**Product**
An inline, reversible vane air motor with built-in reduction gear and a slow keyed shaft. It drives portable screw feeders for granulate and dry grout.

**Who needs it and why**
A rental firm hires these feeders out to building sites that have a compressor but no dependable power. Hirers jam the screw daily, leave the air on, then reverse to free it.

**Performance**
- Motor power 0.3 kW at 6 bar
- Free output speed 40 to 55 rpm, both ways
- Lasting torque 80 N m
- Stall at 6 bar about 200 N m, several times a shift in either direction, without damage
- Shaft load 520 N radial at mid-key and 120 N axial
- No need to hold a load at standstill

**Fits existing feeders**
- Split clamp: 60 mm bore, 25 mm wide; the whole motor must slide through it
- Hub: shaft 19 h6 x 37 mm, key DIN 6885 A 6 x 6 x 28
- Two hoses with G1/8 fittings (ISO 228), approached from behind
- Filtered, oiled air; pressure parts must hold 7 bar

**Limits**
- Length at most 280 mm
- Mass at most 3.2 kg
- Exhaust noise at most 85 dB(A) at 1 m
- Dusty surroundings

**Service**
- The air-driven wearing parts are exchanged between hires in 30 minutes, with hand tools and without opening the gears

**Volume and cost**
- 300 a year
- Works cost at most €700

**Maker**
- A small precision machine shop
- No dies, moulds or casting patterns may be bought for this product
- One fitter assembles it, with hand tools and an arbor press

The designer's answer:

## A stall is the design load

A jammed feeder with the air left on is ordinary use, so I size the gears for the mean of 215 N m that this motor reaches at 6 bar, and treat 80 N m as the lasting load. The clamp limits every diameter to 60 mm. That rules out a worm gear with its offset shaft, and puts the hose ports in the rear face.

A vane rotor small enough for this envelope runs free at about 15,500 rpm. Reaching about 47 rpm takes a ratio near 330.

## Four planetary stages

Three stages would need 6.9 : 1 each. In a 61-tooth ring that means a sun of about 10 teeth, which is undercut without profile shift. Its planets would be 22 mm across the tips but only 20 mm apart, so four would not fit.

Four stages work with ordinary suns:

- Stages 1 and 2: module 0.6, teeth 18/21/60, three planets, 4.33 : 1 each.
- Stages 3 and 4: module 0.8, teeth 19/21/61, four planets, 4.21 : 1 each.

The total is 332.9, and 15,500 / 332.9 = 46.6 rpm. The cost aim decides the pairing: two hobs and two ring broaches cut all the running teeth, and stages 1 and 2 share one planet.

The small gears cannot serve throughout. In the last stage each planet would carry 215 / (3 x 0.0117) = 6.1 kN, against 4.1 kN static rating for three 4 mm needle bearings. On the larger orbit it is 215 / (4 x 0.016) = 3.4 kN, against 9.15 kN for three HK0709.

The last planets are 27 mm wide. On overhung 7 mm pins, 3,360 N x 13.6 mm gives about 1,360 MPa in bending. Held at both ends, the pins see about 340 MPa. So the last carrier is a cage in one piece with the output shaft. Stage 3 has a cage as well. Stages 1 and 2 keep plain discs: 365 N at 4 mm gives about 230 MPa in a 4 mm pin.

The first three carriers have no bearings. They float on their planets, which evens out the load.

## The clamp grips the ring gear

Stages 3 and 4 run in teeth broached in the barrel itself. Its end threads are wider than the tooth roots, so the broach passes straight through, and the cost aim is served by one ring fewer. The largest reaction goes from teeth to clamp without crossing a thread. The joint to the motor housing carries only 215 / 17.7 = 12 N m plus losses.

The motor housing is blind behind its gears: its inner wall has a 26 mm hole, while the small ring needs 37.5 mm at the roots. That ring is therefore a separate sleeve, broached right through, pressed in and keyed by a dog-point screw.

Barrel and housings are 42CrMo4, turned from bar or tube, with M55 x 1 threads and 56 mm pilots. Four flats, 55 across, take a spanner on the barrel, and nearly 32 mm of full diameter remains ahead of them for the clamp.

## Getting 0.75 N m from a 34 mm cartridge

The rotor is 23 mm in diameter and 43 mm long, in a 26.5 mm bore set 1.69 mm off centre. That leaves 0.06 mm at the seal line. Just before the exhaust a vane reaches 14.8 mm from the axis, so its peak torque is 0.6 x 43 x (14.8² - 11.5²) / 2 = 1.12 N m. Averaged over a turn and after friction I expect about 0.75 N m at stall. Through the gears that is 250 N m, or about 215 after losses. A stall at the peak could reach 1.12 x 332.9 x 0.86 = 320 N m, less vane friction.

An inlet ends 86° past the seal line and the exhaust starts at 160°. Five vanes stand 72° apart, so one always separates the two. Four would stand 90° apart and let air blow straight through.

The vanes are phenolic laminate, milled from sheet. A spring under each holds it out for starting, and grooves in both end plates feed air beneath it. The cylinder is cast iron; the rotor and plates are case-hardened 16MnCr5, ground where they run.

The air can push the rotor sideways with about 0.6 x 23 x 43 = 590 N, shared by a 608 and a 626. The 626, rated at about 2.3 kN, then lasts roughly 890 hours at half speed. It is a wearing part.

## A cartridge that leaves by the back

Rotor, vanes, cylinder, plates, bearings, seal and first sun form one cartridge. Screws through an end cover would need threads in the tube's 3.5 mm wall, where even an M3 leaves only 0.25 mm of metal on either side. Instead an M36 x 1 ring nut in 6061 turns round the port block and draws the stack against the housing's shoulder. It stops 0.5 mm short of the tube, so it always clamps the stack.

At 20 N m and a friction factor of 0.2 it pulls with about 2.8 kN. Air at 7 bar on the 34 mm bore pushes back with 0.64 kN. Dowels line up the passages and stop the stack turning.

## Air in, air out, grease kept in

Air enters one port, crosses the block, gasket and rear plate, and fills the cylinder's inlet pocket. It leaves through three slots into a gap round the cylinder, crosses a closed felt ring, and escapes by four 4 mm holes. The felt offers 169 mm² against the holes' 50 mm². The idle port is a second exhaust and must stay open at the valve. There are no cables.

A shaft seal parts the motor from the gear room. Two drains catch leakage before it reaches the front bearing and seal; the port block vents the rear, and the gear room has its own breather.

## The shaft end

Two sealed 6004 bearings stand 15 mm apart between centres, and the radial load acts 35 mm ahead of the front one. That bearing carries 520 x 50 / 15 = 1.73 kN, against 5 kN static. Thrust passes to the housing's lip or a circlip.

At stall, torsion in the 15.5 mm core left beside the keyway is about 295 MPa. The shaft is 16MnCr5, carburised behind the thread. The locknut's core is bored to 19.1 mm, so that it passes over the ground end.

## Assembly and service

1. Fit the thrust plate, ring sleeve, screw and felt in the motor housing.
2. Build the cartridge. A slit sleeve holds the vanes while the cylinder slides on.
3. Insert the cartridge and port block, and tighten the cap.
4. Stand the motor on its rear end and lower in stages 1 and 2, the barrel and stage 3, greased.
5. Build the front housing with bearings, shaft and locknut.
6. Measure from its cage to pick the front thrust washer for 0.1 to 0.3 mm end play, so that shaft thrust stays off the gears. Then screw the front housing on and press in the key.

For exchange, only the cap, block and cartridge come out. Fresh grease goes in through the ring screw's hole.

## Check against the brief

- **Power 0.3 kW:** 0.375 N m at 7,750 rpm is 0.30 kW, which leaves no margin and has to be measured. This sets the rotor's length: at 40 mm it would give only 0.28 kW.
- **Free speed:** 46.6 rpm by ratio; rotor speed to be tested.
- **Lasting 80 N m:** the key's flank in the shaft sees about 175 MPa, against about 900 MPa for the key's steel. Not shown for the shaft's softer keyway: its flank, and its 110 MPa in torsion with notch and side load, have to be worked out for fatigue. Gear wear to be tested.
- **Repeated stalls at 200 N m:** missed until it is worked out whether the shaft's keyway, which also sees the 295 MPa in torsion, and the feeders' hubs bear them. The key does at a steady 215 N m: it sees about 470 MPa, which is beyond C45, so it is of quenched and tempered 42CrMo4, which yields at about 900 MPa. The last needles keep a static factor of 2.7, or 2.3 if the air reaches 7 bar. Last-stage flanks see an estimated 1,240 MPa before load factors; to be tested. Shaft, key, teeth and needles must also be worked out for the 320 N m peak and the rotor's momentum in a sudden jam.
- **Shaft loads:** met at the bearings, with a static factor of 2.9 at the front one, which the 120 N thrust does not lower. How far the side load tilts the last planet cage, which is overhung behind them, is to be tested.
- **Holding a load:** not required, and there is no brake.
- **Clamp, hub and ports:** clamp and hub met; nothing exceeds 60 mm, and the shaft end is 19 h6 x 37 mm with the 6 x 6 x 28 key. The clamp's squeeze on the ring teeth is to be tested. The ports are G1/8 and face the rear, but port fittings may be at most 14 across flats, and a socket will not fit, so an inner hexagon is best. Whether the feeders' own hoses fit is open; the buyer must be asked for their fittings' size.
- **7 bar:** the cylinder's wall is down to 1.5 mm outside the inlet pockets, and sees about 7 MPa there, against 100 MPa or more for grey iron. Strength met there; sealing to be tested.
- **Length:** 255.5 mm against 280 mm; met.
- **Mass:** estimated at 2.8 kg; to be weighed.
- **Noise, dust and exchange time:** to be tested.
- **Volume and tooling:** tooling met; no piece needs a die, mould or pattern. For 300 a year, the hours at the machines and at the bench are still to be added up. Assembly by one fitter with hand tools and an arbor press is to be tried.
- **Works cost:** not costed; a costing against the €700 is due before release. Bar stock, shared gears and teeth cut in the barrel serve it.

The model that follows has nothing yet to relieve the keyway or the hubs at a stall.

design.py (build123d, millimetres) builds the pieces and their assembly, and ends with product, the parts list, where each made piece names the folder of its shop programs. Its other words: bodies: what moves as one, the first standing still; joins: how the copies of a body hold; joints: a tree, each at 0 in the pose drawn; couples: gears, screws, belts and cables; followers: pushed along until they touch; springs: their two ends; order: each copy with the way it comes from, and how far; show: about six seconds of the product at work; stands: false if it is held, hung or bolted down; mounted: what a wall, door or bench holds; planet: wheels on a carrier; carries: the load of its use; yearly: how many are made in a year; spec: the ratings, loads, sizes and flows of such a product; drives: what moves each axis; tools: tool points with their payload. Part 1 of 2:

FILE: design.py
"""Reversible vane air motor, 0.3 kW at 6 bar, with a four-stage planetary gearbox (332.9 : 1).

Every round piece is built along its own z, which points to the rear of the motor. Outlines are lists of (diameter, z).
"""
import math
from types import SimpleNamespace as Sizes

from build123d import *


# Housings
BODY_D = 60
BODY_FLATS = 55
FRONT_L = 29
NOSE_D, NOSE_L, NOSE_R = 59.6, 12.5, 1.5
MOUTH_D, LIP_L = 34, 2.5
FRONT_FLAT_L = 7
BARREL_L = 72
BARREL_FLAT_AT, BARREL_FLAT_L = 32, 18
MOTOR_L = 94
LAND_L = 9.5
CONE_D, CONE_L = 54, 11  # behind the land
TUBE_D = 41
OUTLET_D, OUTLET_AT, OUTLETS = 4, 33, 4
CAP_L, CAP_GAP = 15, 0.5  # the cap stands clear of the tube, so that it always clamps the cartridge
CAP_FLATS, CAP_FLAT_L = 34, 10
EDGE = 0.3  # broken edges, small lead-ins
LEAD = 0.5  # lead-in of seats and spigots
THREAD_LEAD = 0.7
PRESS, BEARING_PRESS = 0.02, 0.01  # interference of planet pins, cups and key, and of the output journal
LIGHT_PRESS = 0.006  # of the rotor's bearings, and of m6 dowels in cast iron

# Threaded joints of the housings
PITCH = 1
JOINT_THREAD = 55  # M55 x 1, with threadlocker
PILOT_D, PILOT_L, PILOT_PLAY = 56, 2, 0.03
SPIGOT_L, SOCKET_L = 9.5, 10
RELIEF_L = 1.5
RELIEF_UNDER, RELIEF_OVER = 1.5, 0.4  # a relief's diameter against its male or female thread
CAP_THREAD, CAP_SOCKET_L = 36, 9  # M36 x 1, 20 N m and a weak threadlocker: the vanes are changed from this end

# Output shaft
SHAFT_D, SHAFT_L = 19, 37  # 19 h6
NECK_D, NECK_L = 18.6, 3
CENTRE_D = 2.5
KEY_B, KEY_H, KEY_L, KEYWAY_DEPTH, KEY_FROM_TIP = 6, 6, 28, 3.5, 4  # DIN 6885 A
NUT_D, NUT_L, NUT_FLATS, NUT_FLAT_L = 30, 6.5, 24, 3.5
NUT_THREAD = 20  # M20 x 1, with threadlocker
NUT_CORE = 19.1  # +0.05: the top of class 6H, so that the nut passes over the ground shaft end
OUTPUT_BEARING = (20, 42, 12, 27)  # 6004: bore, outside, width, inner ring
ABUT_D = 24  # what bears on the inner rings
SPACER_L, OUTER_SPACER_BORE, SPACER_PLAY = 3, 36, 0.06
CLIP_T, CLIP_GROOVE_D, CLIP_GROOVE_L = 1.75, 44.5, 1.85  # DIN 472 42 x 1.75
CLIP_B, CLIP_LUG, CLIP_HOLE, CLIP_GAP = 4.1, 5.9, 2.5, 7.1
UNDERCUT_L, UNDERCUT = 1.5, 0.4  # grinding relief, and how much smaller it is across
CAGE_ROOM_D = 47.5  # in the front housing's spigot

# Gearing. It is sized for a stall at 6 bar, 215 N m. Each last planet then carries 3.4 kN on needles with a static
# rating of 9.15 kN, and its teeth see about 1240 MPa on the flank and 260 MPa at the root before load factors.
PRESSURE_ANGLE, BACKLASH = 20, 0.04
HK0408 = Sizes(bore=4, d=8, width=8, needles=8)  # drawn cup needle bearings, on h6 pins as their raceway
HK0709 = Sizes(bore=7, d=11, width=9, needles=13)
NEEDLE_ROLLER, NEEDLE_WALL = 1.5, 0.5
# A sun's spline is its own teeth, turned down.
FAST = Sizes(module=0.6, sun=18, planet=21, ring=60, planets=3, ring_bore=35.1, bearing=HK0408, carrier_d=34, spline_d=11.2, spline_bore=9.6)  # stages 1 and 2: 4.33 : 1 each
SLOW = Sizes(module=0.8, sun=19, planet=21, ring=61, planets=4, ring_bore=47.5, bearing=HK0709, carrier_d=46.5, spline_d=15.6, spline_bore=13.6)  # stages 3 and 4: 4.21 : 1 each
GEARS = {1: FAST, 2: FAST, 3: SLOW, 4: SLOW}
ROWS = {1: 1, 2: 1, 3: 1, 4: 3}  # needle bearings side by side in a planet
CHEEK = {1: 4, 2: 6, 3: 4.3, 4: 5}  # a carrier's disc in front of its planets
PIN_L = {1: 12, 2: 14, 3: 16, 4: 36}  # the carriers of stages 3 and 4 are cages as long as their pins, and hold them at both ends
WINDOW_W, WINDOW_R, WINDOW_FLOOR, WINDOW_PLAY = 23, 2.6, 7, 0.1
CAGE_BORE = 20.5
SPLINE_PRESS, SPLINE_SHORT = 0.03, 0.25  # a spline ends short of its carrier's rear face
SUN_CLEAR = 0.2  # between a sun's free end and the carrier behind which it turns
FIRST_SUN_L = 6
WASHER_T, WASHER_PLAY = 0.5, 0.4  # the front washer is picked for thickness, to leave the gears 0.1 to 0.3 of end play with the shaft pushed in
FLOAT = 0.05  # end play at each thrust face
FAST_RING_D, FAST_RING_PRESS = 42, 0.04  # the ring of stages 1 and 2 is a sleeve in the motor housing
RING_SCREW, RING_SCREW_PITCH, RING_SCREW_L, RING_SCREW_KEY = 4, 0.7, 8, 2  # ISO 4028 M4 x 8
DOG_D, DOG_L, DOG_PLAY = 2.5, 2, 0.1
THRUST_T, THRUST_BORE, THRUST_PLAY = 1.5, 13, 0.2
HEX_AF, HEX_D, HEX_PLAY = 4.5, 5, 0.06
SUN_CLIP_GROOVE, SUN_CLIP_D, SUN_CLIP_T, SUN_CLIP_MARGIN = 3.2, 7, 0.6, 1  # DIN 6799 3.2
BREATHER_D = 1.5

# Vane motor
CARTRIDGE_D, CARTRIDGE_PLAY = 34, 0.03
CARTRIDGE_AT = 18.5  # its shoulder, behind the barrel's end
WALL_HOLE_D, CARTRIDGE_KEYWAY = 26, 3
SEAL_NOSE_D, SEAL_NOSE_L, PLATE_LEAD = 25.5, 3.5, 1
SEAL_W, SEAL_CLEAR = 4, 0.5  # rotary shaft seal 8 x 22 x 4, in the front bearing's bore
CYLINDER_BORE, CYLINDER_L, CYLINDER_LAND = 26.5, 43, 8
ROTOR_D, SEAL_GAP, END_GAP = 23, 0.06, 0.05  # the seal gap outlasts the cartridge's play; the spacers are ground to set the end gaps
FRONT_BEARING = (8, 22, 7, 12.5)  # 608-2Z, C3 play for its two tight seats
REAR_BEARING = (6, 19, 6, 10.2)  # 626-2Z, C3
FRONT_WEB, REAR_WEB, SEAT_RELIEF_L = 4, 3, 1.1
SHIELD_ROOM, WEB_LIP = 3.5, 2.5  # a pocket's floor bears on the outer ring only
ROTOR_SPACER_WALL, ROTOR_SPACER_PLAY = 1.25, 0.2
STUB_D, STUB_L = 6.5, 2.5  # the cone that leads the journal into the seal
ROTOR_THREAD, ROTOR_PITCH, ROTOR_THREAD_L, ROTOR_RELIEF_D = 5, 0.8, 7.5, 3.8  # M5
ROTOR_CENTRE_D = 1.6
ROTOR_NUT_AF, ROTOR_NUT_T, COLLAR_D, COLLAR_L = 8, 4.7, 7.5, 1.5  # ISO 7040 M5, self-locking
VANES, VANE_T, VANE_H, VANE_L, VANE_TIP_R = 5, 1.5, 7.5, 42.9, 1.5
VANE_LEAD = 0.3  # on the vanes' corners and the bore's ends; kept small, because air leaks round a vane through it
SLOT_W, SLOT_FLOOR, SLOT_STRAIGHT, SLOT_ARC_R = 1.6, 3.8, 21, 25
NOTCH_W, NOTCH_H, NOTCH_R = 3, 2.5, 0.6
SPRING_D, SPRING_WIRE, SPRING_COILS, SPRING_FREE = 2, 0.2, 16, 9
POCKET_D, SPRING_SEAT = 2.1, 1.8  # the pocket guides the spring all along; its floor, from the rotor's axis
KIDNEY_R, KIDNEY_W, KIDNEY_SPAN, INLET_ANGLE, INLET_DEPTH = 13.25, 4.5, 32, 60, 8
LIFT_R, LIFT_W, LIFT_SPAN, LIFT_DEPTH = 7.25, 1.6, 50, 1  # grooves that lead air under the vanes
EXHAUST_W, EXHAUST_L, EXHAUST_AT, EXHAUST_PITCH, EXHAUSTS = 3, 10, 17, 5.5, 3
EXHAUST_GAP_D, GAP_RAMP = 37, 2
DRAIN_D, DRAIN_AT, DRAIN_ANGLE = 2, 2.1, 160  # two holes, so far from the front plate's running face and from the seal line
DOWEL_D, DOWEL_R, DOWEL_IN, DOWEL_DEPTH, DOWEL_PLAY = 2.5, 14.25, 4.5, 5.2, 0.1  # ISO 8734
FRONT_DOWEL_L, REAR_DOWEL_L = 20, 16  # the front one keys the cartridge to the housing, the rear one the port block to the cartridge
GASKET_T, GASKET_SQUEEZE, GASKET_BORE = 0.5, 0.05, 16.5
FELT_D, FELT_BORE, FELT_W, FELT_AT = 38, 33.6, 3, 38
BLOCK_D, BLOCK_PLAY, BLOCK_FLANGE_L, BLOCK_PROUD = 31.8, 0.2, 4, 0.5
PORT_THREAD, PORT_PITCH, PORT_DRILL, PORT_THREAD_L, PORT_DEPTH = 9.728, 0.907, 8.8, 10, 13  # G1/8, ISO 228
PORT_FACE_D = 15  # the flat sealing face round a G1/8 port, ISO 1179-1
PORT_ANGLE, PASSAGE_ANGLE, PASSAGE_D = 90, 70, 5
NUT_ROOM_D, NUT_ROOM_L = 11, 8
VENT_D, VENT_R = 3, 4.5

# How the screwed pieces stand, in degrees from straight up toward +x
FRONT_CLOCK, BARREL_CLOCK, MOTOR_CLOCK, CAP_CLOCK, NUT_CLOCK, KEY_CLOCK = 96, 64, -26, -6, 46, 13
OUTLET_TURN = 20  # from the motor housing's flats
SCREW_TURN, BREATHER_TURN = 180, 270  # likewise

# Worked out. Places along the axis count from the front housing's face.
ECCENTRIC = (CYLINDER_BORE - ROTOR_D) / 2 - SEAL_GAP
ORBIT = {stage: g.module * (g.sun + g.planet) / 2 for stage, g in GEARS.items()}
RATIO = {stage: 1 + g.ring / g.sun for stage, g in GEARS.items()}
FACE = {stage: ROWS[stage] * g.bearing.width for stage, g in GEARS.items()}
NUT_Y = LIP_L - NUT_L
THREAD_Y = NUT_Y - LEAD
TIP_Y = THREAD_Y - NECK_L - SHAFT_L
KEY_Y = TIP_Y + KEY_FROM_TIP + KEY_L / 2
SPACER_Y = LIP_L + OUTPUT_BEARING[2]
CLIP_Y = SPACER_Y + SPACER_L + OUTPUT_BEARING[2]
CAGE_Y = FRONT_L + SOCKET_L + EDGE + WINDOW_PLAY - CHEEK[4]  # the last planets begin with the barrel's teeth
CAGE_END = CAGE_Y + PIN_L[4]
CARRIER_Y = {4: CAGE_Y, 3: CAGE_END + FLOAT + WASHER_T}
CARRIER_Y[2] = CARRIER_Y[3] + PIN_L[3] + FLOAT + WASHER_T
CARRIER_Y[1] = CARRIER_Y[2] + PIN_L[2] + 2 * FLOAT + WASHER_T
PLANET_Y = {stage: CARRIER_Y[stage] + CHEEK[stage] + (FLOAT if g is FAST else WINDOW_PLAY) for stage, g in GEARS.items()}
SUN_Y = {stage: PLANET_Y[stage] + SUN_CLEAR for stage in (2, 3, 4)}
SUN_L = {stage: CARRIER_Y[stage - 1] + CHEEK[stage - 1] - SPLINE_SHORT - y for stage, y in SUN_Y.items()}
THRUST_Y = PLANET_Y[1] + FACE[1] + FLOAT
SUN_Y[1] = THRUST_Y - 2 * FLOAT - FIRST_SUN_L
RING_SCREW_Y = CARRIER_Y[1] + CHEEK[1] / 2  # between the tracks of the first and second planets
MOTOR_Y = FRONT_L + BARREL_L
FAST_RING_Y = MOTOR_Y - SPIGOT_L
CAP_Y = MOTOR_Y + MOTOR_L + CAP_GAP
FRONT_PLATE_T, REAR_PLATE_T = FRONT_WEB + FRONT_BEARING[2] + SEAL_CLEAR + SEAL_W, REAR_WEB + REAR_BEARING[2]
CYLINDER_Y = MOTOR_Y + CARTRIDGE_AT - SEAL_NOSE_L + FRONT_PLATE_T
REAR_PLATE_Y = CYLINDER_Y + CYLINDER_L
GASKET_Y = REAR_PLATE_Y + REAR_PLATE_T
BLOCK_Y = GASKET_Y + GASKET_T - GASKET_SQUEEZE
BLOCK_L = CAP_Y + CAP_L + BLOCK_PROUD - BLOCK_Y
CAP_SPIGOT_L = CAP_Y - BLOCK_Y - BLOCK_FLANGE_L
ROTOR_Y, ROTOR_L = CYLINDER_Y + END_GAP, CYLINDER_L - 2 * END_GAP
PLATE_D = CARTRIDGE_D - CARTRIDGE_PLAY
PORT_R = (BLOCK_D - PORT_FACE_D) / 2 - EDGE
KEYWAY_B = KEY_B - PRESS
DRILL_POINT = 0.5 / math.tan(math.radians(59))  # height of a twist drill's point per diameter


def section(outline):
    """Half section of a turned piece."""
    with BuildSketch(Plane.XZ) as half:
        Polygon(*[(d / 2, z) for d, z in outline], align=None)
    return half.sketch


def land(d, start, end, front=0.0, rear=0.0):
    """A diameter from start to end with a chamfer at either end; a bore's chamfers are negative."""
    return ([(d - 2 * front, start), (d, start + abs(front))] if front else [(d, start)]) + ([(d, end - abs(rear)), (d - 2 * rear, end)] if rear else [(d, end)])


def ring(outside, bore, length, edge=EDGE):
    return land(outside, 0, length, edge, edge) + land(bore, 0, length, -edge, -edge)[::-1]


def centre_hole(d, end, way):
    """A 60 degree centre in the face at z = end; way points into the metal."""
    return [(0, end + way * d / 2 / math.tan(math.radians(30))), (d, end)][::way]


def polar(r, degrees):
    return r * math.cos(math.radians(degrees)), r * math.sin(math.radians(degrees))


def flats(across, z, count=2):
    """What is milled away beside spanner flats; the first one faces +x."""
    with BuildSketch(Plane.XY.offset(z)) as waste:
        with PolarLocations(across / 2, count):
            Rectangle(across / 4, across, align=(Align.MIN, Align.CENTER))
    return waste.sketch


def radial_hole(d, z, angle, inner, outer):
    """What a drill takes between two diameters, on its way to the axis."""
    with BuildPart(mode=Mode.PRIVATE) as hole:
        with Locations((0, 0, z)), PolarLocations(inner / 2, 1, angle):
            Cylinder(d / 2, (outer - inner) / 2, rotation=(0, 90, 0), align=(Align.CENTER, Align.CENTER, Align.MIN))
    return hole.part


def tip_diameter(module, teeth):
    return module * (teeth + 2)


def half_tooth(module, teeth, r, thinner):
    """Half the angle that an involute tooth takes at radius r."""
    alpha, pitch_r = math.radians(PRESSURE_ANGLE), module * teeth / 2
    roll = math.acos(min(pitch_r * math.cos(alpha) / r, 1))
    thickness = module * math.pi / 2 - thinner
    return math.degrees(thickness / (2 * pitch_r) + math.tan(alpha) - alpha - math.tan(roll) + roll)


def tooth_gaps(module, teeth):
    """The gaps of a spur gear with a tooth on +x."""
    root = module * (teeth / 2 - 1.25)
    base = module * teeth / 2 * math.cos(math.radians(PRESSURE_ANGLE))
    foot, top = root + 0.25 * module, tip_diameter(module, teeth) / 2 + 0.15
    start = max(base, foot)
    side = lambda r, way: polar(r, way * (180 / teeth - half_tooth(module, teeth, r, BACKLASH)))
    with BuildSketch(mode=Mode.PRIVATE) as gap:
        with BuildLine():
            for way in (1, -1):
                Spline(*[side(start + (top - start) * (k / 5) ** 1.5, way) for k in range(6)])
                if foot < start:
                    Line(side(foot, way), side(start, way))
            ThreePointArc(side(foot, 1), (root, 0), side(foot, -1))
            Line(side(top, 1), side(top, -1))
        make_face()
    with BuildSketch() as gaps:
        with PolarLocations(0, teeth, start_angle=180 / teeth):
            add(gap.sketch)
    return gaps.sketch


def inner_flank(module, teeth, bore, root, thinner):
    """(radius, half angle) along one flank of an inner gear's gap, from inside its bore to its root."""
    base = module * teeth / 2 * math.cos(math.radians(PRESSURE_ANGLE))
    start = max(base, bore / 2 - 0.1)
    radii = [bore / 2 - 0.1] * (start > bore / 2) + [start + (root / 2 - start) * k / 4 for k in range(5)]
    return [(r, half_tooth(module, teeth, r, thinner)) for r in radii]


def inner_gaps(teeth, flank, z):
    """The gaps of an inner gear or spline with a gap on +x."""
    with BuildSketch(mode=Mode.PRIVATE) as gap:
        with BuildLine():
            for way in (1, -1):
                points = [polar(r, way * a) for r, a in flank]
                Spline(*points[-5:])
                if len(points) > 5:
                    Line(*points[:2])
            (low, wide), (root, narrow) = flank[0], flank[-1]
            ThreePointArc(polar(root, narrow), (root, 0), polar(root, -narrow))
            Line(polar(low, wide), polar(low, -wide))
        make_face()
    with BuildSketch(Plane.XY.offset(z)) as gaps:
        with PolarLocations(0, teeth):
            add(gap.sketch)
    return gaps.sketch


def ring_flank(g):
    return inner_flank(g.module, g.ring, g.ring_bore, g.module * (g.ring + 2.5), -BACKLASH)


def spline_flank(g):
    return inner_flank(g.module, g.sun, g.spline_bore, g.spline_d, BACKLASH / 2)


def spigot(shoulder, way):
    """Pilot, relief and thread of a housing joint, from the shoulder on."""
    outline = land(PILOT_D - PILOT_PLAY, 0, PILOT_L, rear=EDGE) + land(JOINT_THREAD - RELIEF_UNDER, PILOT_L, PILOT_L + RELIEF_L) + land(JOINT_THREAD, PILOT_L + RELIEF_L, SPIGOT_L, rear=THREAD_LEAD)
    return [(d, shoulder + way * z) for d, z in outline]


def socket(mouth, way):
    """Pilot, thread and relief in an end of the barrel, down to the teeth."""
    outline = land(PILOT_D, 0, PILOT_L + LEAD, -EDGE) + land(JOINT_THREAD, PILOT_L + LEAD, SOCKET_L - RELIEF_L) + land(JOINT_THREAD + RELIEF_OVER, SOCKET_L - RELIEF_L, SOCKET_L) + [(SLOW.ring_bore + 2 * EDGE, SOCKET_L), (SLOW.ring_bore, SOCKET_L + EDGE)]
    return [(d, mouth + way * z) for d, z in outline]


FRONT_OUTSIDE = land(NOSE_D, 0, NOSE_L) + land(BODY_D, NOSE_L + (BODY_D - NOSE_D) / 2, FRONT_L, rear=EDGE) + spigot(FRONT_L, 1)
FRONT_INSIDE = (
    land(MOUTH_D, 0, LIP_L, -EDGE)
    + land(OUTPUT_BEARING[1], LIP_L, CLIP_Y)  # bearing seat H7
    + land(CLIP_GROOVE_D, CLIP_Y, CLIP_Y + CLIP_GROOVE_L)
    + land(OUTPUT_BEARING[1], CLIP_Y + CLIP_GROOVE_L, CAGE_Y - LEAD, rear=-LEAD)
    + land(CAGE_ROOM_D, CAGE_Y - LEAD, FRONT_L + SPIGOT_L, rear=-LEAD))


def make_front_housing():
    with BuildPart() as housing:
        revolve(section(FRONT_OUTSIDE + FRONT_INSIDE[::-1]), Axis.Z)
        fillet(housing.edges().group_by(Axis.Z)[0].sort_by(SortBy.RADIUS)[-1], NOSE_R)
        with BuildSketch(Plane.XZ):  # two spanner flats that run out at 45 degrees
            run = BODY_D - BODY_FLATS
            Polygon((BODY_FLATS / 2, 0), (BODY_FLATS / 2 + run, 0), (BODY_FLATS / 2 + run, FRONT_FLAT_L + run), (BODY_FLATS / 2, FRONT_FLAT_L), align=None)
            mirror(about=Plane.YZ)
        extrude(amount=BODY_D / 2, both=True, mode=Mode.SUBTRACT)
    return housing.part


BARREL_OUTSIDE = land(BODY_D, 0, BARREL_L, EDGE, EDGE)  # clamping diameter, h9
BARREL_INSIDE = socket(0, 1) + socket(BARREL_L, -1)[::-1]


def make_gear_barrel():
    with BuildPart() as barrel:
        revolve(section(BARREL_OUTSIDE + BARREL_INSIDE[::-1]), Axis.Z)
        extrude(inner_gaps(SLOW.ring, ring_flank(SLOW), SOCKET_L), BARREL_L - 2 * SOCKET_L, dir=(0, 0, 1), mode=Mode.SUBTRACT)  # ring of stages 3 and 4
        extrude(flats(BODY_FLATS, BARREL_FLAT_AT, 4), BARREL_FLAT_L, mode=Mode.SUBTRACT)
    return barrel.part


# Inside the motor housing, from its shoulder
GEAR_FLOOR = THRUST_Y + THRUST_T - MOTOR_Y
GAP_START, GAP_END = CYLINDER_Y - MOTOR_Y, REAR_PLATE_Y - CYLINDER_LAND - MOTOR_Y
CAP_RELIEF = MOTOR_L - CAP_SOCKET_L
BREATHER_AT = (GEAR_FLOOR + CARTRIDGE_AT) / 2
KEYWAY_TO = DOWEL_R + CARTRIDGE_KEYWAY / 2
MOTOR_OUTSIDE = spigot(0, -1)[::-1] + land(BODY_D, 0, LAND_L, EDGE, EDGE) + [(CONE_D, LAND_L)] + land(TUBE_D, LAND_L + CONE_L, MOTOR_L, rear=EDGE)
MOTOR_INSIDE = (
    land(FAST_RING_D, -SPIGOT_L, GEAR_FLOOR, -LEAD)  # seat of the ring sleeve, H7
    + land(WALL_HOLE_D, GEAR_FLOOR, CARTRIDGE_AT)  # takes the front plate's nose
    + land(CARTRIDGE_D, CARTRIDGE_AT, GAP_START)
    + land(EXHAUST_GAP_D, GAP_START + GAP_RAMP, FELT_AT)  # exhaust gap with the silencer's groove
    + land(FELT_D, FELT_AT, FELT_AT + FELT_W)
    + land(EXHAUST_GAP_D, FELT_AT + FELT_W, GAP_END)
    + land(CARTRIDGE_D, GAP_END, CAP_RELIEF, rear=-EDGE)
    + land(CAP_THREAD + RELIEF_OVER, CAP_RELIEF, CAP_RELIEF + RELIEF_L)  # the cap's thread
    + land(CAP_THREAD, CAP_RELIEF + RELIEF_L, MOTOR_L, rear=-EDGE))


def make_motor_housing():
    with BuildPart() as housing:
        revolve(section(MOTOR_OUTSIDE + MOTOR_INSIDE[::-1]), Axis.Z)
        extrude(flats(BODY_FLATS, 0), LAND_L, mode=Mode.SUBTRACT)
        with Locations((0, 0, OUTLET_AT)), PolarLocations(TUBE_D / 2, OUTLETS, OUTLET_TURN):
            Cylinder(OUTLET_D / 2, TUBE_D - CARTRIDGE_D + 2, rotation=(0, 90, 0), mode=Mode.SUBTRACT)
        with BuildSketch(Plane.XY.offset(GEAR_FLOOR)):  # keyway for the cartridge's dowel
            Rectangle(KEYWAY_TO, CARTRIDGE_KEYWAY, align=(Align.MIN, Align.CENTER))
        extrude(amount=CARTRIDGE_AT - GEAR_FLOOR, mode=Mode.SUBTRACT)
        add(radial_hole(RING_SCREW, RING_SCREW_Y - MOTOR_Y, SCREW_TURN, FAST_RING_D - 2, BODY_FLATS), mode=Mode.SUBTRACT)  # M4 for the ring screw
        add(radial_hole(BREATHER_D, BREATHER_AT, BREATHER_TURN, WALL_HOLE_D - 2, CONE_D), mode=Mode.SUBTRACT)  # the gear room breathes to the open air
        for way in (1, -1):  # the front plate's drains end in the open air
            add(radial_hole(DRAIN_D, GAP_START - DRAIN_AT, way * DRAIN_ANGLE, CARTRIDGE_D - 2, TUBE_D), mode=Mode.SUBTRACT)
    return housing.part


FAST_RING = (FAST_RING_D + FAST_RING_PRESS, FAST.ring_bore, THRUST_Y - FAST_RING_Y)


def make_ring_sleeve():
    """Ring gear of stages 1 and 2, open at both ends for the broach."""
    with BuildPart() as sleeve:
        revolve(section(ring(*FAST_RING, LEAD)), Axis.Z)
        extrude(inner_gaps(FAST.ring, ring_flank(FAST), 0), FAST_RING[2], dir=(0, 0, 1), mode=Mode.SUBTRACT)
        add(radial_hole(DOG_D + DOG_PLAY, RING_SCREW_Y - FAST_RING_Y, 0, FAST.ring_bore - 2, FAST_RING[0]), mode=Mode.SUBTRACT)  # takes the ring screw's point, and grease when that is out
    return sleeve.part


CAP_OUTSIDE = (
    land(CAP_THREAD, -CAP_SPIGOT_L, -RELIEF_L, THREAD_LEAD)
    + land(CAP_THREAD - RELIEF_UNDER, -RELIEF_L, 0)
    + land(TUBE_D, 0, CAP_L, EDGE, LEAD))
CAP_INSIDE = land(BLOCK_D + BLOCK_PLAY, -CAP_SPIGOT_L, CAP_L, -EDGE, -EDGE)


def make_inlet_cap():
    """A ring nut: it turns round the port block, and draws block and cartridge against the housing's shoulder."""
    with BuildPart() as cap:
        revolve(section(CAP_OUTSIDE + CAP_INSIDE[::-1]), Axis.Z)
        extrude(flats(CAP_FLATS, CAP_L - CAP_FLAT_L), CAP_FLAT_L, mode=Mode.SUBTRACT)
    return cap.part


PORTS = [polar(PORT_R, way * PORT_ANGLE) for way in (1, -1)]
PASSAGES = [(Vector(*polar(KIDNEY_R, way * PASSAGE_ANGLE)), Vector(*port, BLOCK_L - PORT_DEPTH)) for way, port in zip((1, -1), PORTS)]
BLOCK_DOWEL_DEPTH = REAR_DOWEL_L - DOWEL_IN - (BLOCK_Y - REAR_PLATE_Y) + EDGE
BLOCK_OUTSIDE = land(PLATE_D, 0, BLOCK_FLANGE_L, EDGE) + land(BLOCK_D, BLOCK_FLANGE_L, BLOCK_L, rear=EDGE)
VENT_L = BLOCK_L - NUT_ROOM_L + LEAD


def make_port_block():
    with BuildPart() as block:
        revolve(section([(0, 0)] + BLOCK_OUTSIDE + [(0, BLOCK_L)]), Axis.Z)
        Cylinder(NUT_ROOM_D / 2, 2 * NUT_ROOM_L, mode=Mode.SUBTRACT)
        for x, y in PORTS:  # forward and reverse port, G1/8
            port = land(PORT_DRILL, BLOCK_L - PORT_DEPTH, BLOCK_L - PORT_THREAD_L) + land(PORT_THREAD, BLOCK_L - PORT_THREAD_L, BLOCK_L, rear=-EDGE)
            revolve(Pos(x, y) * section([(0, BLOCK_L - PORT_DEPTH - PORT_DRILL * DRILL_POINT)] + port + [(0, BLOCK_L)]), Axis((x, y, 0), (0, 0, 1)), mode=Mode.SUBTRACT)
        for kidney, floor in PASSAGES:  # from each kidney to its port's floor
            with Locations(Plane(floor, z_dir=kidney - floor)):
                Cylinder(PASSAGE_D / 2, BLOCK_L, align=(Align.CENTER, Align.CENTER, Align.MIN), mode=Mode.SUBTRACT)
        with Locations((-VENT_R, 0, BLOCK_L)):  # what leaks past the rear bearing leaves here
            Hole(VENT_D / 2, VENT_L)
        with Locations(Location((DOWEL_R, 0, 0), (180, 0, 0))):
            CounterSinkHole((DOWEL_D + DOWEL_PLAY) / 2, (DOWEL_D + DOWEL_PLAY) / 2 + EDGE, BLOCK_DOWEL_DEPTH, 90)
    return block.part


THREAD_END = LIP_L + LEAD - RELIEF_L
JOURNAL_D = OUTPUT_BEARING[0] + BEARING_PRESS  # k5
SHAFT_OUTSIDE = (
    land(SHAFT_D, TIP_Y, THREAD_Y - NECK_L, EDGE)
    + land(NECK_D, THREAD_Y - NECK_L, THREAD_Y)
    + land(NUT_THREAD, THREAD_Y, THREAD_END, THREAD_LEAD)
    + land(NUT_THREAD - RELIEF_UNDER, THREAD_END, THREAD_END + RELIEF_L)
    + land(JOURNAL_D, THREAD_END + RELIEF_L, CLIP_Y - UNDERCUT_L, EDGE)
    + land(OUTPUT_BEARING[0] - UNDERCUT, CLIP_Y - UNDERCUT_L, CLIP_Y)
    + land(ABUT_D, CLIP_Y, CAGE_Y)
    + land(SLOW.carrier_d, CAGE_Y, CAGE_END, LEAD, LEAD))  # cage of the last stage


def pin_hole(stage):
    return GEARS[stage].bearing.bore - PRESS


def window_length(stage):
    return FACE[stage] + 2 * WINDOW_PLAY


def windows(stage, front):
    """What is milled from a cage whose front face lies at z = front, to take its planets."""
    with BuildPart(mode=Mode.PRIVATE) as waste:
        for k in range(SLOW.planets):
            with BuildSketch(Plane.YZ.rotated((0, 0, k * 360 / SLOW.planets)).offset(WINDOW_FLOOR)):
                with Locations((0, front + CHEEK[stage] + window_length(stage) / 2)):
                    RectangleRounded(WINDOW_W, window_length(stage), WINDOW_R)
            extrude(amount=SLOW.carrier_d / 2)
    return waste.part


def make_output_shaft():
    with BuildPart() as shaft:
        revolve(section(centre_hole(CENTRE_D, TIP_Y, 1) + SHAFT_OUTSIDE + [(0, CAGE_END)]), Axis.Z)
        with Locations((0, 0, CAGE_END)):  # room for the last sun
            CounterSinkHole(CAGE_BORE / 2, CAGE_BORE / 2 + EDGE, PIN_L[4] - CHEEK[4] + SPLINE_SHORT, 90)
        with BuildSketch(Plane.YZ.offset(SHAFT_D / 2 - KEYWAY_DEPTH)):
            with Locations((0, KEY_Y)):
                SlotOverall(KEY_L, KEYWAY_B, rotation=90)
        extrude(amount=KEYWAY_DEPTH, mode=Mode.SUBTRACT)
        add(windows(4, CAGE_Y), mode=Mode.SUBTRACT)
        with Locations((0, 0, CAGE_END)), PolarLocations(ORBIT[4], SLOW.planets):
            CounterSinkHole(pin_hole(4) / 2, pin_hole(4) / 2 + EDGE, PIN_L[4], 90)
    return shaft.part


NUT_OUTSIDE = land(NUT_D, 0, NUT_L - LEAD, EDGE, EDGE) + land(ABUT_D, NUT_L - LEAD, NUT_L)  # the boss bears on the inner ring only
NUT_INSIDE = land(NUT_THREAD, 0, NUT_L, -EDGE, -EDGE)


def make_locknut():
    with BuildPart() as nut:
        revolve(section(NUT_OUTSIDE + NUT_INSIDE[::-1]), Axis.Z)
        extrude(flats(NUT_FLATS, 0), NUT_FLAT_L, mode=Mode.SUBTRACT)
    return nut.part


INNER_SPACER = (ABUT_D, OUTPUT_BEARING[0] + SPACER_PLAY, SPACER_L)
OUTER_SPACER = (OUTPUT_BEARING[1] - SPACER_PLAY, OUTER_SPACER_BORE, SPACER_L)
FRONT_ROTOR_SPACER = (FRONT_BEARING[0] + 2 * ROTOR_SPACER_WALL, FRONT_BEARING[0] + SPACER_PLAY / 2, FRONT_WEB + END_GAP)
REAR_ROTOR_SPACER = (REAR_BEARING[0] + 2 * ROTOR_SPACER_WALL, REAR_BEARING[0] + SPACER_PLAY / 2, REAR_WEB + END_GAP)
THRUST_PLATE = (FAST_RING_D - THRUST_PLAY, THRUST_BORE, THRUST_T)  # clamped behind the ring sleeve
THRUST_WASHER, SMALL_THRUST_WASHER = [(g.carrier_d, tip_diameter(g.module, g.sun) + WASHER_PLAY, WASHER_T) for g in (SLOW, FAST)]


def spacer(outside, bore, length):
    with BuildPart() as part:
        revolve(section(ring(outside, bore, length)), Axis.Z)
    return part.part


def make_inner_spacer():
    return spacer(*INNER_SPACER)


def make_outer_spacer():
    return spacer(*OUTER_SPACER)


def make_front_rotor_spacer():
    return spacer(*FRONT_ROTOR_SPACER)


def make_rear_rotor_spacer():
    return spacer(*REAR_ROTOR_SPACER)


def washer(outside, bore, thickness):
    with BuildPart() as part:
        with BuildSketch():
            Circle(outside / 2)
            Circle(bore / 2, mode=Mode.SUBTRACT)
        extrude(amount=thickness)
    return part.part


def make_thrust_plate():
    return washer(*THRUST_PLATE)


def make_thrust_washer():
    return washer(*THRUST_WASHER)


def make_small_thrust_washer():
    return washer(*SMALL_THRUST_WASHER)


def planet_sizes(stage):
    g = GEARS[stage]
    return tip_diameter(g.module, g.planet), g.bearing.d - PRESS, FACE[stage]


def planet(stage):
    g = GEARS[stage]
    with BuildPart() as gear:
        revolve(section(ring(*planet_sizes(stage))), Axis.Z)
        extrude(tooth_gaps(g.module, g.planet), FACE[stage], dir=(0, 0, 1), mode=Mode.SUBTRACT)
    return gear.part


def make_first_planet():
    """Serves stages 1 and 2."""
    return planet(1)


def make_middle_planet():
    return planet(3)


def make_output_planet():
    return planet(4)


def sun_outside(stage):
    g, shoulder = GEARS[stage], CARRIER_Y[stage - 1] - SUN_Y[stage]
    return land(tip_diameter(g.module, g.sun), 0, shoulder, LEAD) + land(g.spline_d + SPLINE_PRESS, shoulder, SUN_L[stage], rear=EDGE)


def sun(stage):
    g = GEARS[stage]
    with BuildPart() as gear:  # hobbed from end to end and pressed into its carrier, not shaped on it
        revolve(section([(0, 0)] + sun_outside(stage) + [(0, SUN_L[stage])]), Axis.Z)
        extrude(tooth_gaps(g.module, g.sun), SUN_L[stage], dir=(0, 0, 1), mode=Mode.SUBTRACT)
    return gear.part


def make_second_sun():
    return sun(2)


def make_middle_sun():
    return sun(3)


def make_output_sun():
    return sun(4)


FIRST_SUN_OUTSIDE = land(tip_diameter(FAST.module, FAST.sun), 0, FIRST_SUN_L, LEAD, EDGE)


def make_first_sun():
    with BuildPart() as gear:
        revolve(section([(0, 0)] + FIRST_SUN_OUTSIDE + [(0, FIRST_SUN_L)]), Axis.Z)
        extrude(tooth_gaps(FAST.module, FAST.sun), FIRST_SUN_L, dir=(0, 0, 1), mode=Mode.SUBTRACT)
        with Locations((0, 0, FIRST_SUN_L)):  # lead-in for the rotor's hexagon
            CounterSinkHole(HEX_AF / 2, HEX_AF / 2 + LEAD, counter_sink_angle=90)
        with BuildSketch():
            RegularPolygon((HEX_AF + HEX_PLAY) / 2, 6, major_radius=False)
        extrude(amount=FIRST_SUN_L, mode=Mode.SUBTRACT)
    return gear.part


def carrier_outlines(stage):
    """Outside and bore of a floating carrier: a disc, or in stage 3 a cage with room for its sun."""
    g, bore, floor = GEARS[stage], GEARS[stage + 1].spline_bore, CHEEK[stage] - SPLINE_SHORT
    if g is FAST:
        return land(g.carrier_d, 0, CHEEK[stage], EDGE, EDGE), land(bore, 0, CHEEK[stage], -EDGE, -EDGE)
    return land(g.carrier_d, 0, PIN_L[stage], LEAD, LEAD), land(bore, 0, floor, -EDGE) + land(CAGE_BORE, floor, PIN_L[stage], rear=-EDGE)


def carrier(stage):
    (outside, inside), driven = carrier_outlines(stage), GEARS[stage + 1]
    length = outside[-1][1]
    with BuildPart() as part:
        revolve(section(outside + inside[::-1]), Axis.Z)
        extrude(inner_gaps(driven.sun, spline_flank(driven), 0), CHEEK[stage], dir=(0, 0, 1), mode=Mode.SUBTRACT)
        if GEARS[stage] is SLOW:
            add(windows(stage, 0), mode=Mode.SUBTRACT)
        with Locations((0, 0, length)), PolarLocations(ORBIT[stage], GEARS[stage].planets):
            CounterSinkHole(pin_hole(stage) / 2, pin_hole(stage) / 2 + EDGE, length, 90)
    return part.part


def make_first_carrier():
    return carrier(1)


def make_second_carrier():
    return carrier(2)


def make_middle_carrier():
    return carrier(3)


def kidneys(z, radius=KIDNEY_R, width=KIDNEY_W, span=KIDNEY_SPAN):
    """An arc slot on each side of the seal line (+x): one for each way of running."""
    with BuildSketch(Plane.XY.offset(z)) as slots:
        for way in (1, -1):
            with BuildLine(mode=Mode.PRIVATE) as arc:
                CenterArc((0, 0), radius, way * INLET_ANGLE - span / 2, span)
            SlotArc(arc.wire(), width)
    return slots.sketch


def make_cylinder():
    with BuildPart() as cylinder:
        revolve(section([(0, 0)] + land(PLATE_D, 0, CYLINDER_L, EDGE, EDGE) + [(0, CYLINDER_L)]), Axis.Z)
        with Locations((-ECCENTRIC, 0, CYLINDER_L)):
            CounterSinkHole(CYLINDER_BORE / 2, CYLINDER_BORE / 2 + VANE_LEAD, counter_sink_angle=90)  # a lead-in for the vanes at each end
        with Locations(Location((-ECCENTRIC, 0, 0), (180, 0, 0))):
            CounterSinkHole(CYLINDER_BORE / 2, CYLINDER_BORE / 2 + VANE_LEAD, 2 * VANE_LEAD, 90)
        extrude(kidneys(CYLINDER_L - INLET_DEPTH), INLET_DEPTH, dir=(0, 0, 1), mode=Mode.SUBTRACT)
        with BuildSketch(Plane.YZ):
            with Locations(*[(0, EXHAUST_AT + k * EXHAUST_PITCH) for k in range(EXHAUSTS)]):
                SlotOverall(EXHAUST_L, EXHAUST_W)
        extrude(amount=-CARTRIDGE_D / 2, mode=Mode.SUBTRACT)
        with Locations((DOWEL_R, 0, 0), (DOWEL_R, 0, CYLINDER_L)):
            Cylinder(DOWEL_D / 2, 2 * DOWEL_DEPTH, mode=Mode.SUBTRACT)
    return cylinder.part


def plate_inside(bearing, web, thickness):
    """An end plate's bore, from its running face at z = 0."""
    bore, outside, _, _ = bearing
    return (
        land(bore + 2 * ROTOR_SPACER_WALL + ROTOR_SPACER_PLAY, 0, WEB_LIP, -EDGE)
        + land(outside - SHIELD_ROOM, WEB_LIP, web)
        + land(outside + UNDERCUT, web, web + SEAT_RELIEF_L)
        + land(outside - LIGHT_PRESS, web + SEAT_RELIEF_L, thickness, rear=-LEAD))


PLATE_SHOULDER = FRONT_PLATE_T - SEAL_NOSE_L
FRONT_PLATE = (land(PLATE_D, 0, PLATE_SHOULDER, EDGE, PLATE_LEAD) + land(SEAL_NOSE_D, PLATE_SHOULDER, FRONT_PLATE_T, rear=EDGE), plate_inside(FRONT_BEARING, FRONT_WEB, FRONT_PLATE_T))
REAR_PLATE = (land(PLATE_D, 0, REAR_PLATE_T, EDGE, EDGE), plate_inside(REAR_BEARING, REAR_WEB, REAR_PLATE_T))
# Each lift groove is fed on a slant: a vane's end crosses the feed on a land, and can't slide into it
FEEDS = [(Vector(*polar(LIFT_R, way * (INLET_ANGLE - KIDNEY_SPAN / 2))), Vector(*polar(KIDNEY_R, way * (INLET_ANGLE + KIDNEY_SPAN / 2)))) for way in (1, -1)]


def end_plate(outside, inside, ported):
    with BuildPart() as plate:
        revolve(section(outside + inside[::-1]), Axis.Z)
        extrude(kidneys(0, LIFT_R, LIFT_W, LIFT_SPAN), LIFT_DEPTH, dir=(0, 0, 1), mode=Mode.SUBTRACT)
        with BuildSketch():
            for inner, outer in FEEDS:
                SlotCenterPoint((inner + outer) / 2, outer, LIFT_W)
        extrude(amount=LIFT_DEPTH, mode=Mode.SUBTRACT)
        if ported:
            extrude(kidneys(0), REAR_PLATE_T, dir=(0, 0, 1), mode=Mode.SUBTRACT)
        else:  # what leaks past the rotor's face is drained before it reaches bearing and seal
            for way in (1, -1):
                add(radial_hole(DRAIN_D, DRAIN_AT, way * DRAIN_ANGLE, FRONT_BEARING[0], CARTRIDGE_D), mode=Mode.SUBTRACT)
        with Locations((DOWEL_R, 0)):
            Hole((DOWEL_D + DOWEL_PLAY) / 2)
    return plate.part


def make_front_plate():
    return end_plate(*FRONT_PLATE, False)


def make_rear_plate():
    return end_plate(*REAR_PLATE, True)


# Along the rotor, from its body's front face
HEX_END = SUN_Y[1] + FIRST_SUN_L - ROTOR_Y
CLIP_GROOVE_END = HEX_END - FIRST_SUN_L
CLIP_GROOVE_START = CLIP_GROOVE_END - SUN_CLIP_T - FLOAT
HEX_START = CLIP_GROOVE_START - SUN_CLIP_MARGIN
JOURNAL_START = HEX_END + STUB_L
JOURNAL_END = ROTOR_L + REAR_ROTOR_SPACER[2] + REAR_BEARING[2] - RELIEF_L
ROTOR_END = JOURNAL_END + RELIEF_L + ROTOR_THREAD_L
FRONT_JOURNAL_D, REAR_JOURNAL_D = FRONT_BEARING[0] + LIGHT_PRESS, REAR_BEARING[0] + LIGHT_PRESS  # k5
ROTOR_OUTSIDE = (
    land(HEX_D, HEX_START, CLIP_GROOVE_START, EDGE)
    + land(SUN_CLIP_GROOVE, CLIP_GROOVE_START, CLIP_GROOVE_END)
    + land(HEX_D, CLIP_GROOVE_END, HEX_END)
    + [(STUB_D, HEX_END)] + land(FRONT_JOURNAL_D, JOURNAL_START, -UNDERCUT_L)  # hard and plunge-ground, for the seal's lip too
    + land(FRONT_BEARING[0] - UNDERCUT, -UNDERCUT_L, 0)
    + land(ROTOR_D, 0, ROTOR_L)
    + land(REAR_BEARING[0] - UNDERCUT, ROTOR_L, ROTOR_L + UNDERCUT_L)
    + land(REAR_JOURNAL_D, ROTOR_L + UNDERCUT_L, JOURNAL_END, rear=EDGE)
    + land(ROTOR_RELIEF_D, JOURNAL_END, JOURNAL_END + RELIEF_L)
    + land(ROTOR_THREAD, JOURNAL_END + RELIEF_L, ROTOR_END, rear=LEAD))


def slot_floor(low, length):
    """Points of a vane slot's floor or a vane's back: straight in the middle, and rising on the saw's radius."""
    rise = SLOT_ARC_R - math.sqrt(SLOT_ARC_R**2 - ((length - SLOT_STRAIGHT) / 2) ** 2)
    return [(low + rise, -length / 2), (low, -SLOT_STRAIGHT / 2), (low, SLOT_STRAIGHT / 2), (low + rise, length / 2)]


def blade(low, high, length):
    """Side view of a vane or its slot."""
    a, b, c, d = slot_floor(low, length)
    with BuildSketch() as side:
        with BuildLine():
            RadiusArc(a, b, SLOT_ARC_R)
            Line(b, c)
            RadiusArc(c, d, SLOT_ARC_R)
            Polyline(d, (high, length / 2), (high, -length / 2), a)
        make_face()
    return side.sketch


def make_rotor():
    with BuildPart() as rotor:
        revolve(section(centre_hole(ROTOR_CENTRE_D, HEX_START, 1) + ROTOR_OUTSIDE + centre_hole(ROTOR_CENTRE_D, ROTOR_END, -1)), Axis.Z)
        with BuildSketch(Plane.XY.offset(HEX_START)):
            Circle(HEX_D)
            RegularPolygon(HEX_AF / 2, 6, major_radius=False, mode=Mode.SUBTRACT)
        extrude(amount=HEX_END - HEX_START, mode=Mode.SUBTRACT)
        for k in range(VANES):
            place = Pos(0, 0, ROTOR_L / 2) * Rot(0, 0, k * 360 / VANES)
            extrude(place * Rot(90, 0, 0) * blade(SLOT_FLOOR, ROTOR_D, ROTOR_L), SLOT_W / 2, both=True, mode=Mode.SUBTRACT)
            with Locations(place * Pos(SPRING_SEAT, 0, 0) * Rot(0, 90, 0)):  # spring pocket
                Cylinder(POCKET_D / 2, ROTOR_D / 2, align=(Align.CENTER, Align.CENTER, Align.MIN), mode=Mode.SUBTRACT)
    return rotor.part


def make_vane():
    """Its tip lies on x = 0, its back toward -x."""
    with BuildPart() as vane:
        extrude(blade(-VANE_H, 0, VANE_L), VANE_T / 2, both=True)
        chamfer(vane.edges().filter_by(Axis.Z).group_by(Axis.X)[-1], VANE_LEAD)  # lead-in for the cylinder
        with BuildSketch(Plane.XZ):  # crowned tip
            with Locations((-VANE_TIP_R, 0)):
                Circle(VANE_TIP_R)
                Rectangle(VANE_H, 2 * VANE_TIP_R, align=(Align.MAX, Align.CENTER))
        extrude(amount=VANE_L / 2, both=True, mode=Mode.INTERSECT)
        with BuildSketch():  # spring seat
            with Locations((-VANE_H, 0)):
                RectangleRounded(2 * NOTCH_H, NOTCH_W, NOTCH_R)
        extrude(amount=VANE_T, both=True, mode=Mode.SUBTRACT)
    return vane.part


def vane_reach(k):
    """How far from the rotor's axis the tip of vane k stands when it touches the bore."""
    along, across = polar(ECCENTRIC, k * 360 / VANES)
    return math.sqrt((CYLINDER_BORE / 2 - VANE_TIP_R) ** 2 - across**2) - along + VANE_TIP_R


def spring_length(k):
    return vane_reach(k) - VANE_H + NOTCH_H - SPRING_SEAT


def vane_spring(k):
    with BuildPart() as spring:
        with BuildSketch():
            Circle(SPRING_D / 2)
            Circle(SPRING_D / 2 - SPRING_WIRE, mode=Mode.SUBTRACT)
        extrude(amount=spring_length(k))
    return spring.part


def make_vane_spring_in():
    return vane_spring(0)


def make_vane_spring_half():
    return vane_spring(1)


def make_vane_spring_out():
    return vane_spring(2)


def make_port_gasket():
    """Thin and hard: the cap clamps it to about 7 MPa, and it gives by its pores, without spreading."""
    with BuildPart() as gasket:
        with BuildSketch():
            Circle(PLATE_D / 2)
            Circle(GASKET_BORE / 2, mode=Mode.SUBTRACT)
            add(kidneys(0), mode=Mode.SUBTRACT)
            with Locations((DOWEL_R, 0)):
                Circle((DOWEL_D + DOWEL_PLAY) / 2, mode=Mode.SUBTRACT)
        extrude(amount=GASKET_T)
    return gasket.part


def make_silencer():
    """A closed ring of open felt that fills the exhaust gap between slots and outlets: all the air crosses it, on three times the outlets' area."""
    return washer(FELT_D, FELT_BORE, FELT_W)


# Bought parts
def bearing_inner(bearing):
    bore, _, width, inner = bearing
    with BuildPart() as part:
        revolve(section(land(inner, 0, width) + land(bore, 0, width)[::-1]), Axis.Z)
    return part.part


def bearing_outer(bearing):
    """Outer ring with its balls and seals."""
    _, outside, width, inner = bearing
    with BuildPart() as part:
        revolve(section(land(outside, 0, width, EDGE, EDGE) + land(inner + 2 * EDGE, 0, width)[::-1]), Axis.Z)
    return part.part


def needle_cup(bearing):
    with BuildPart() as cup:
        Cylinder(bearing.d / 2, bearing.width)
        fillet(cup.edges().filter_by(GeomType.CIRCLE), 0.8 * NEEDLE_WALL)  # drawn and rolled over
        Cylinder(bearing.d / 2 - NEEDLE_WALL, bearing.width - 2 * NEEDLE_WALL, mode=Mode.SUBTRACT)
        Cylinder(bearing.bore / 2 + 0.2 * NEEDLE_ROLLER, bearing.width, mode=Mode.SUBTRACT)  # the lips keep the cage in
    return Pos(0, 0, bearing.width / 2) * cup.part


def needles(bearing):
    middle, room = (bearing.bore + NEEDLE_ROLLER) / 2, bearing.width - 2 * NEEDLE_WALL
    with BuildPart() as part:
        Cylinder(middle + 0.25 * NEEDLE_ROLLER, room - 0.2)  # the cage
        Cylinder(middle - 0.2 * NEEDLE_ROLLER, room, mode=Mode.SUBTRACT)
        with PolarLocations(middle, bearing.needles):
            Cylinder(NEEDLE_ROLLER / 2 - 0.01, room - 0.4 * NEEDLE_ROLLER - 0.6)
    return Pos(0, 0, bearing.width / 2) * part.part


def dowel(d, length):
    with BuildPart() as pin:
        revolve(section([(0, 0), (d - EDGE, 0)] + land(d, LEAD, length, rear=0.08 * d) + [(0, length)]), Axis.Z)
    return pin.part


def make_key():
    with BuildPart() as key:
        with BuildSketch():
            SlotOverall(KEY_L, KEY_B)
        extrude(amount=KEY_H)
        chamfer(key.edges().group_by(Axis.Z)[0] + key.edges().group_by(Axis.Z)[-1], EDGE)
    return key.part


def make_circlip():
    outer = CLIP_GROOVE_D / 2
    reach, across = outer - CLIP_LUG + CLIP_HOLE, CLIP_GAP / 2 + CLIP_HOLE
    turn = math.asin(across / reach)
    with BuildPart() as clip:
        with BuildSketch() as flat:
            Circle(outer + CLIP_B)
            with Locations((0, -0.2 * CLIP_B)):
                Circle(outer - 0.8 * CLIP_B, mode=Mode.SUBTRACT)
            with Locations(Rot(0, 0, math.degrees(turn))), Locations((-CLIP_GAP / 4, -outer)):
                Rectangle(2 * CLIP_HOLE + CLIP_GAP / 2, 2 * CLIP_LUG)
            mirror(about=Plane.YZ)
            Circle(outer, mode=Mode.INTERSECT)
            Rectangle(CLIP_GAP, 2 * outer, align=(Align.CENTER, Align.MAX), mode=Mode.SUBTRACT)
            fillet(flat.vertices(), 0.2 * CLIP_B)
            with Locations(*[(side * across, -reach * math.cos(turn)) for side in (-1, 1)]):
                Circle(CLIP_HOLE / 2, mode=Mode.SUBTRACT)
        extrude(amount=CLIP_T)
    return clip.part

def make_rotor_nut():
    with BuildPart() as nut:
        with BuildSketch():
            RegularPolygon(ROTOR_NUT_AF / 2, 6, major_radius=False)
        extrude(amount=ROTOR_NUT_T)
        revolve(section(land(ROTOR_NUT_AF + 1.4, 0, ROTOR_NUT_T, THREAD_LEAD, THREAD_LEAD) + land(ROTOR_THREAD, 0, ROTOR_NUT_T)[::-1]), Axis.Z, mode=Mode.INTERSECT)
        top = ROTOR_NUT_T + COLLAR_L
        revolve(section(land(COLLAR_D, ROTOR_NUT_T, top, rear=LEAD) + land(ROTOR_THREAD, ROTOR_NUT_T, top)[::-1]), Axis.Z)
    return nut.part


def make_rotor_seal():
    """Its open side, with the spring, faces +z: air from the motor tightens the lip."""
    bore, outside = FRONT_BEARING[:2]
    shell = [(0.93, 0), (1, 0.1), (1, 0.9), (0.93, 1), (0.76, 1), (0.72, 0.95), (0.72, 0.28)]  # in shares of the room between shaft and bore, and of the width
    lip = [(0.3, 0.28), (0.25, 0.42), (0.3, 0.56), (0.3, 0.76), (0.36, 0.8), (0.36, 0.88), (0.3, 0.95), (0.23, 0.95), (0, 0.72), (0.205, 0.28), (0.22, 0)]  # in shares of the width
    with BuildPart() as seal:
        revolve(section([(bore + a * (outside - bore), b * SEAL_W) for a, b in shell] + [(bore + 2 * a * SEAL_W, b * SEAL_W) for a, b in lip]), Axis.Z)
        with Locations((0, 0, 0.66 * SEAL_W)):  # garter spring
            Torus(bore / 2 + 0.34 * SEAL_W, 0.07 * SEAL_W)
    return seal.part


def make_sun_clip():
    with BuildPart() as clip:
        with BuildSketch():
            Circle(SUN_CLIP_D / 2)
            Circle(SUN_CLIP_GROOVE / 2, mode=Mode.SUBTRACT)
            Rectangle(0.85 * SUN_CLIP_GROOVE, SUN_CLIP_D, align=(Align.CENTER, Align.MIN), mode=Mode.SUBTRACT)
        extrude(amount=SUN_CLIP_T)
    return clip.part


def make_ring_screw():
    """The shoulder behind its dog point lies on z = 0."""
    top = RING_SCREW_L - DOG_L
    with BuildPart() as screw:
        revolve(section([(0, -DOG_L)] + land(DOG_D, -DOG_L, 0, EDGE) + land(RING_SCREW, 0, top, LEAD, EDGE) + [(0, top)]), Axis.Z)
        with BuildSketch(Plane.XY.offset(top)):
            RegularPolygon(RING_SCREW_KEY / 2, 6, major_radius=False)
        extrude(amount=-1.25 * RING_SCREW_KEY, mode=Mode.SUBTRACT)
    return screw.part


# Placing. The motor lies on the floor along y, with its shaft toward -y.
def at(y, clock=0.0, r=0.0, spin=0.0):
    """A piece's z along the motor's axis, its +x toward clock, r off the axis."""
    return Location((0, 0, BODY_D / 2), (-90, 0, 0)) * Rot(0, 0, clock - 90) * Pos(r, 0, y) * Rot(0, 0, spin)


def point(y, clock=0.0, r=0.0):
    return list(at(y, clock, r).position)


def outward(clock):
    up, right = polar(1, clock)
    return [right, 0, up]


RING_CLOCK = {1: MOTOR_CLOCK + SCREW_TURN, 2: MOTOR_CLOCK + SCREW_TURN, 3: BARREL_CLOCK, 4: BARREL_CLOCK}


def meshing_offset(stage):
    g = GEARS[stage]
    return RING_CLOCK[stage] * g.ring + 180 * (1 - g.planet)


def carrier_clock(stage, sun_clock, near):
    """The carrier's angle closest to near at which its planets mesh with both sun and ring."""
    g = GEARS[stage]
    step, meshing = 360 / (g.sun + g.ring), (sun_clock * g.sun + meshing_offset(stage)) / (g.sun + g.ring)
    return meshing + step * round((near - meshing) / step)


LAST_SUN_CLOCK = (KEY_CLOCK * (SLOW.sun + SLOW.ring) - meshing_offset(4)) / SLOW.sun
CLOCK = {0: MOTOR_CLOCK}  # the rotor, then each carrier with the next sun
for stage in GEARS:
    CLOCK[stage] = carrier_clock(stage, CLOCK[stage - 1], LAST_SUN_CLOCK if stage == 3 else KEY_CLOCK)


def planet_clock(stage, k):
    return CLOCK[stage] + k * 360 / GEARS[stage].planets


def planet_places(stage, y):
    g = GEARS[stage]
    return [at(y, planet_clock(stage, k), ORBIT[stage], (RING_CLOCK[stage] - planet_clock(stage, k)) * g.ring / g.planet) for k in range(g.planets)]


def needle_places(g):
    return [place for stage in GEARS if GEARS[stage] is g for row in range(ROWS[stage]) for place in planet_places(stage, PLANET_Y[stage] + row * g.bearing.width)]


def vane_clock(k):
    return MOTOR_CLOCK + k * 360 / VANES


VANE_Y = CYLINDER_Y + CYLINDER_L / 2
FRONT_BEARING_Y = CYLINDER_Y - FRONT_WEB - FRONT_BEARING[2]

if __name__ == "__main__":
    spring_place = [at(VANE_Y, vane_clock(k), SPRING_SEAT) * Rot(0, 90, 0) for k in range(VANES)]
    output_bearing_y = (LIP_L, SPACER_Y + SPACER_L)
    cup, needle_set, small_cup, small_needle_set = needle_cup(HK0709), needles(HK0709), needle_cup(HK0408), needles(HK0408)
    vane, thrust_washer = make_vane(), make_thrust_washer()
    first_planet, middle_planet, output_planet = make_first_planet(), make_middle_planet(), make_output_planet()
    pin = {stage: dowel(g.bearing.bore, PIN_L[stage]) for stage, g in GEARS.items()}
    assembly = Compound(children=[
        at(0, FRONT_CLOCK) * make_front_housing(),  # Front housing-1
        at(FRONT_L, BARREL_CLOCK) * make_gear_barrel(),  # Gear barrel-1
        at(MOTOR_Y, MOTOR_CLOCK) * make_motor_housing(),  # Motor housing-1
        at(CAP_Y, CAP_CLOCK) * make_inlet_cap(),  # Inlet cap-1
        at(BLOCK_Y, MOTOR_CLOCK) * make_port_block(),  # Port block-1
        at(0, CLOCK[4]) * make_output_shaft(),  # Output shaft-1
        at(KEY_Y, CLOCK[4], SHAFT_D / 2 - KEYWAY_DEPTH) * Rot(0, 90, 0) * make_key(),  # Key-1
        at(NUT_Y, NUT_CLOCK) * make_locknut(),  # Locknut-1
        *[at(y) * bearing_inner(OUTPUT_BEARING) for y in output_bearing_y],  # Output bearing inner
        *[at(y) * bearing_outer(OUTPUT_BEARING) for y in output_bearing_y],  # Output bearing outer
        at(SPACER_Y) * make_inner_spacer(),  # Inner spacer-1
        at(SPACER_Y) * make_outer_spacer(),  # Outer spacer-1
        at(CLIP_Y) * make_circlip(),  # Circlip-1
        at(FAST_RING_Y, RING_CLOCK[1]) * make_ring_sleeve(),  # Ring sleeve-1
        at(RING_SCREW_Y, RING_CLOCK[1], FAST_RING_D / 2) * Rot(0, 90, 0) * make_ring_screw(),  # Ring screw-1
        at(CARRIER_Y[1], CLOCK[1]) * make_first_carrier(),  # First carrier-1
        at(CARRIER_Y[2], CLOCK[2]) * make_second_carrier(),  # Second carrier-1
        at(CARRIER_Y[3], CLOCK[3]) * make_middle_carrier(),  # Middle carrier-1
        at(SUN_Y[1], CLOCK[0]) * make_first_sun(),  # First sun-1
        at(SUN_Y[1] - SUN_CLIP_T - FLOAT / 2, CLOCK[0]) * make_sun_clip(),  # Sun clip-1
        at(SUN_Y[2], CLOCK[1]) * make_second_sun(),  # Second sun-1
        at(SUN_Y[3], CLOCK[2]) * make_middle_sun(),  # Middle sun-1
        at(SUN_Y[4], CLOCK[3]) * make_output_sun(),  # Output sun-1
        *[place * first_planet for stage in (1, 2) for place in planet_places(stage, PLANET_Y[stage])],  # First planet
        *[place * middle_planet for place in planet_places(3, PLANET_Y[3])],  # Middle planet
        *[place * output_planet for place in planet_places(4, PLANET_Y[4])],  # Output planet
        *[place * small_cup for place in needle_places(FAST)],  # Small needle cup
        *[place * small_needle_set for place in needle_places(FAST)],  # Small needles
        *[place * cup for place in needle_places(SLOW)],  # Needle cup
        *[place * needle_set for place in needle_places(SLOW)],  # Needles
        *[place * pin[1] for place in planet_places(1, CARRIER_Y[1])],  # First pin
        *[place * pin[2] for place in planet_places(2, CARRIER_Y[2])],  # Second pin
        *[place * pin[3] for place in planet_places(3, CARRIER_Y[3])],  # Planet pin
        *[place * pin[4] for place in planet_places(4, CARRIER_Y[4])],  # Cage pin
        at(CARRIER_Y[1] - WASHER_T) * make_small_thrust_washer(),  # Small thrust washer-1
        *[at(CARRIER_Y[stage] - WASHER_T) * thrust_washer for stage in (2, 3)],  # Thrust washer
        at(THRUST_Y) * make_thrust_plate(),  # Thrust plate-1
        at(CYLINDER_Y, MOTOR_CLOCK) * Rot(180, 0, 0) * make_front_plate(),  # Front plate-1
        at(CYLINDER_Y, MOTOR_CLOCK) * make_cylinder(),  # Cylinder-1
        at(REAR_PLATE_Y, MOTOR_CLOCK) * make_rear_plate(),  # Rear plate-1
        at(CYLINDER_Y + DOWEL_IN, MOTOR_CLOCK, DOWEL_R) * Rot(180, 0, 0) * dowel(DOWEL_D + LIGHT_PRESS, FRONT_DOWEL_L),  # Front dowel-1
        at(REAR_PLATE_Y - DOWEL_IN, MOTOR_CLOCK, DOWEL_R) * dowel(DOWEL_D + LIGHT_PRESS, REAR_DOWEL_L),  # Rear dowel-1
        at(ROTOR_Y, CLOCK[0]) * make_rotor(),  # Rotor-1
        *[at(VANE_Y, vane_clock(k), vane_reach(k)) * Rot(90, 0, 0) * vane for k in range(VANES)],  # Vane
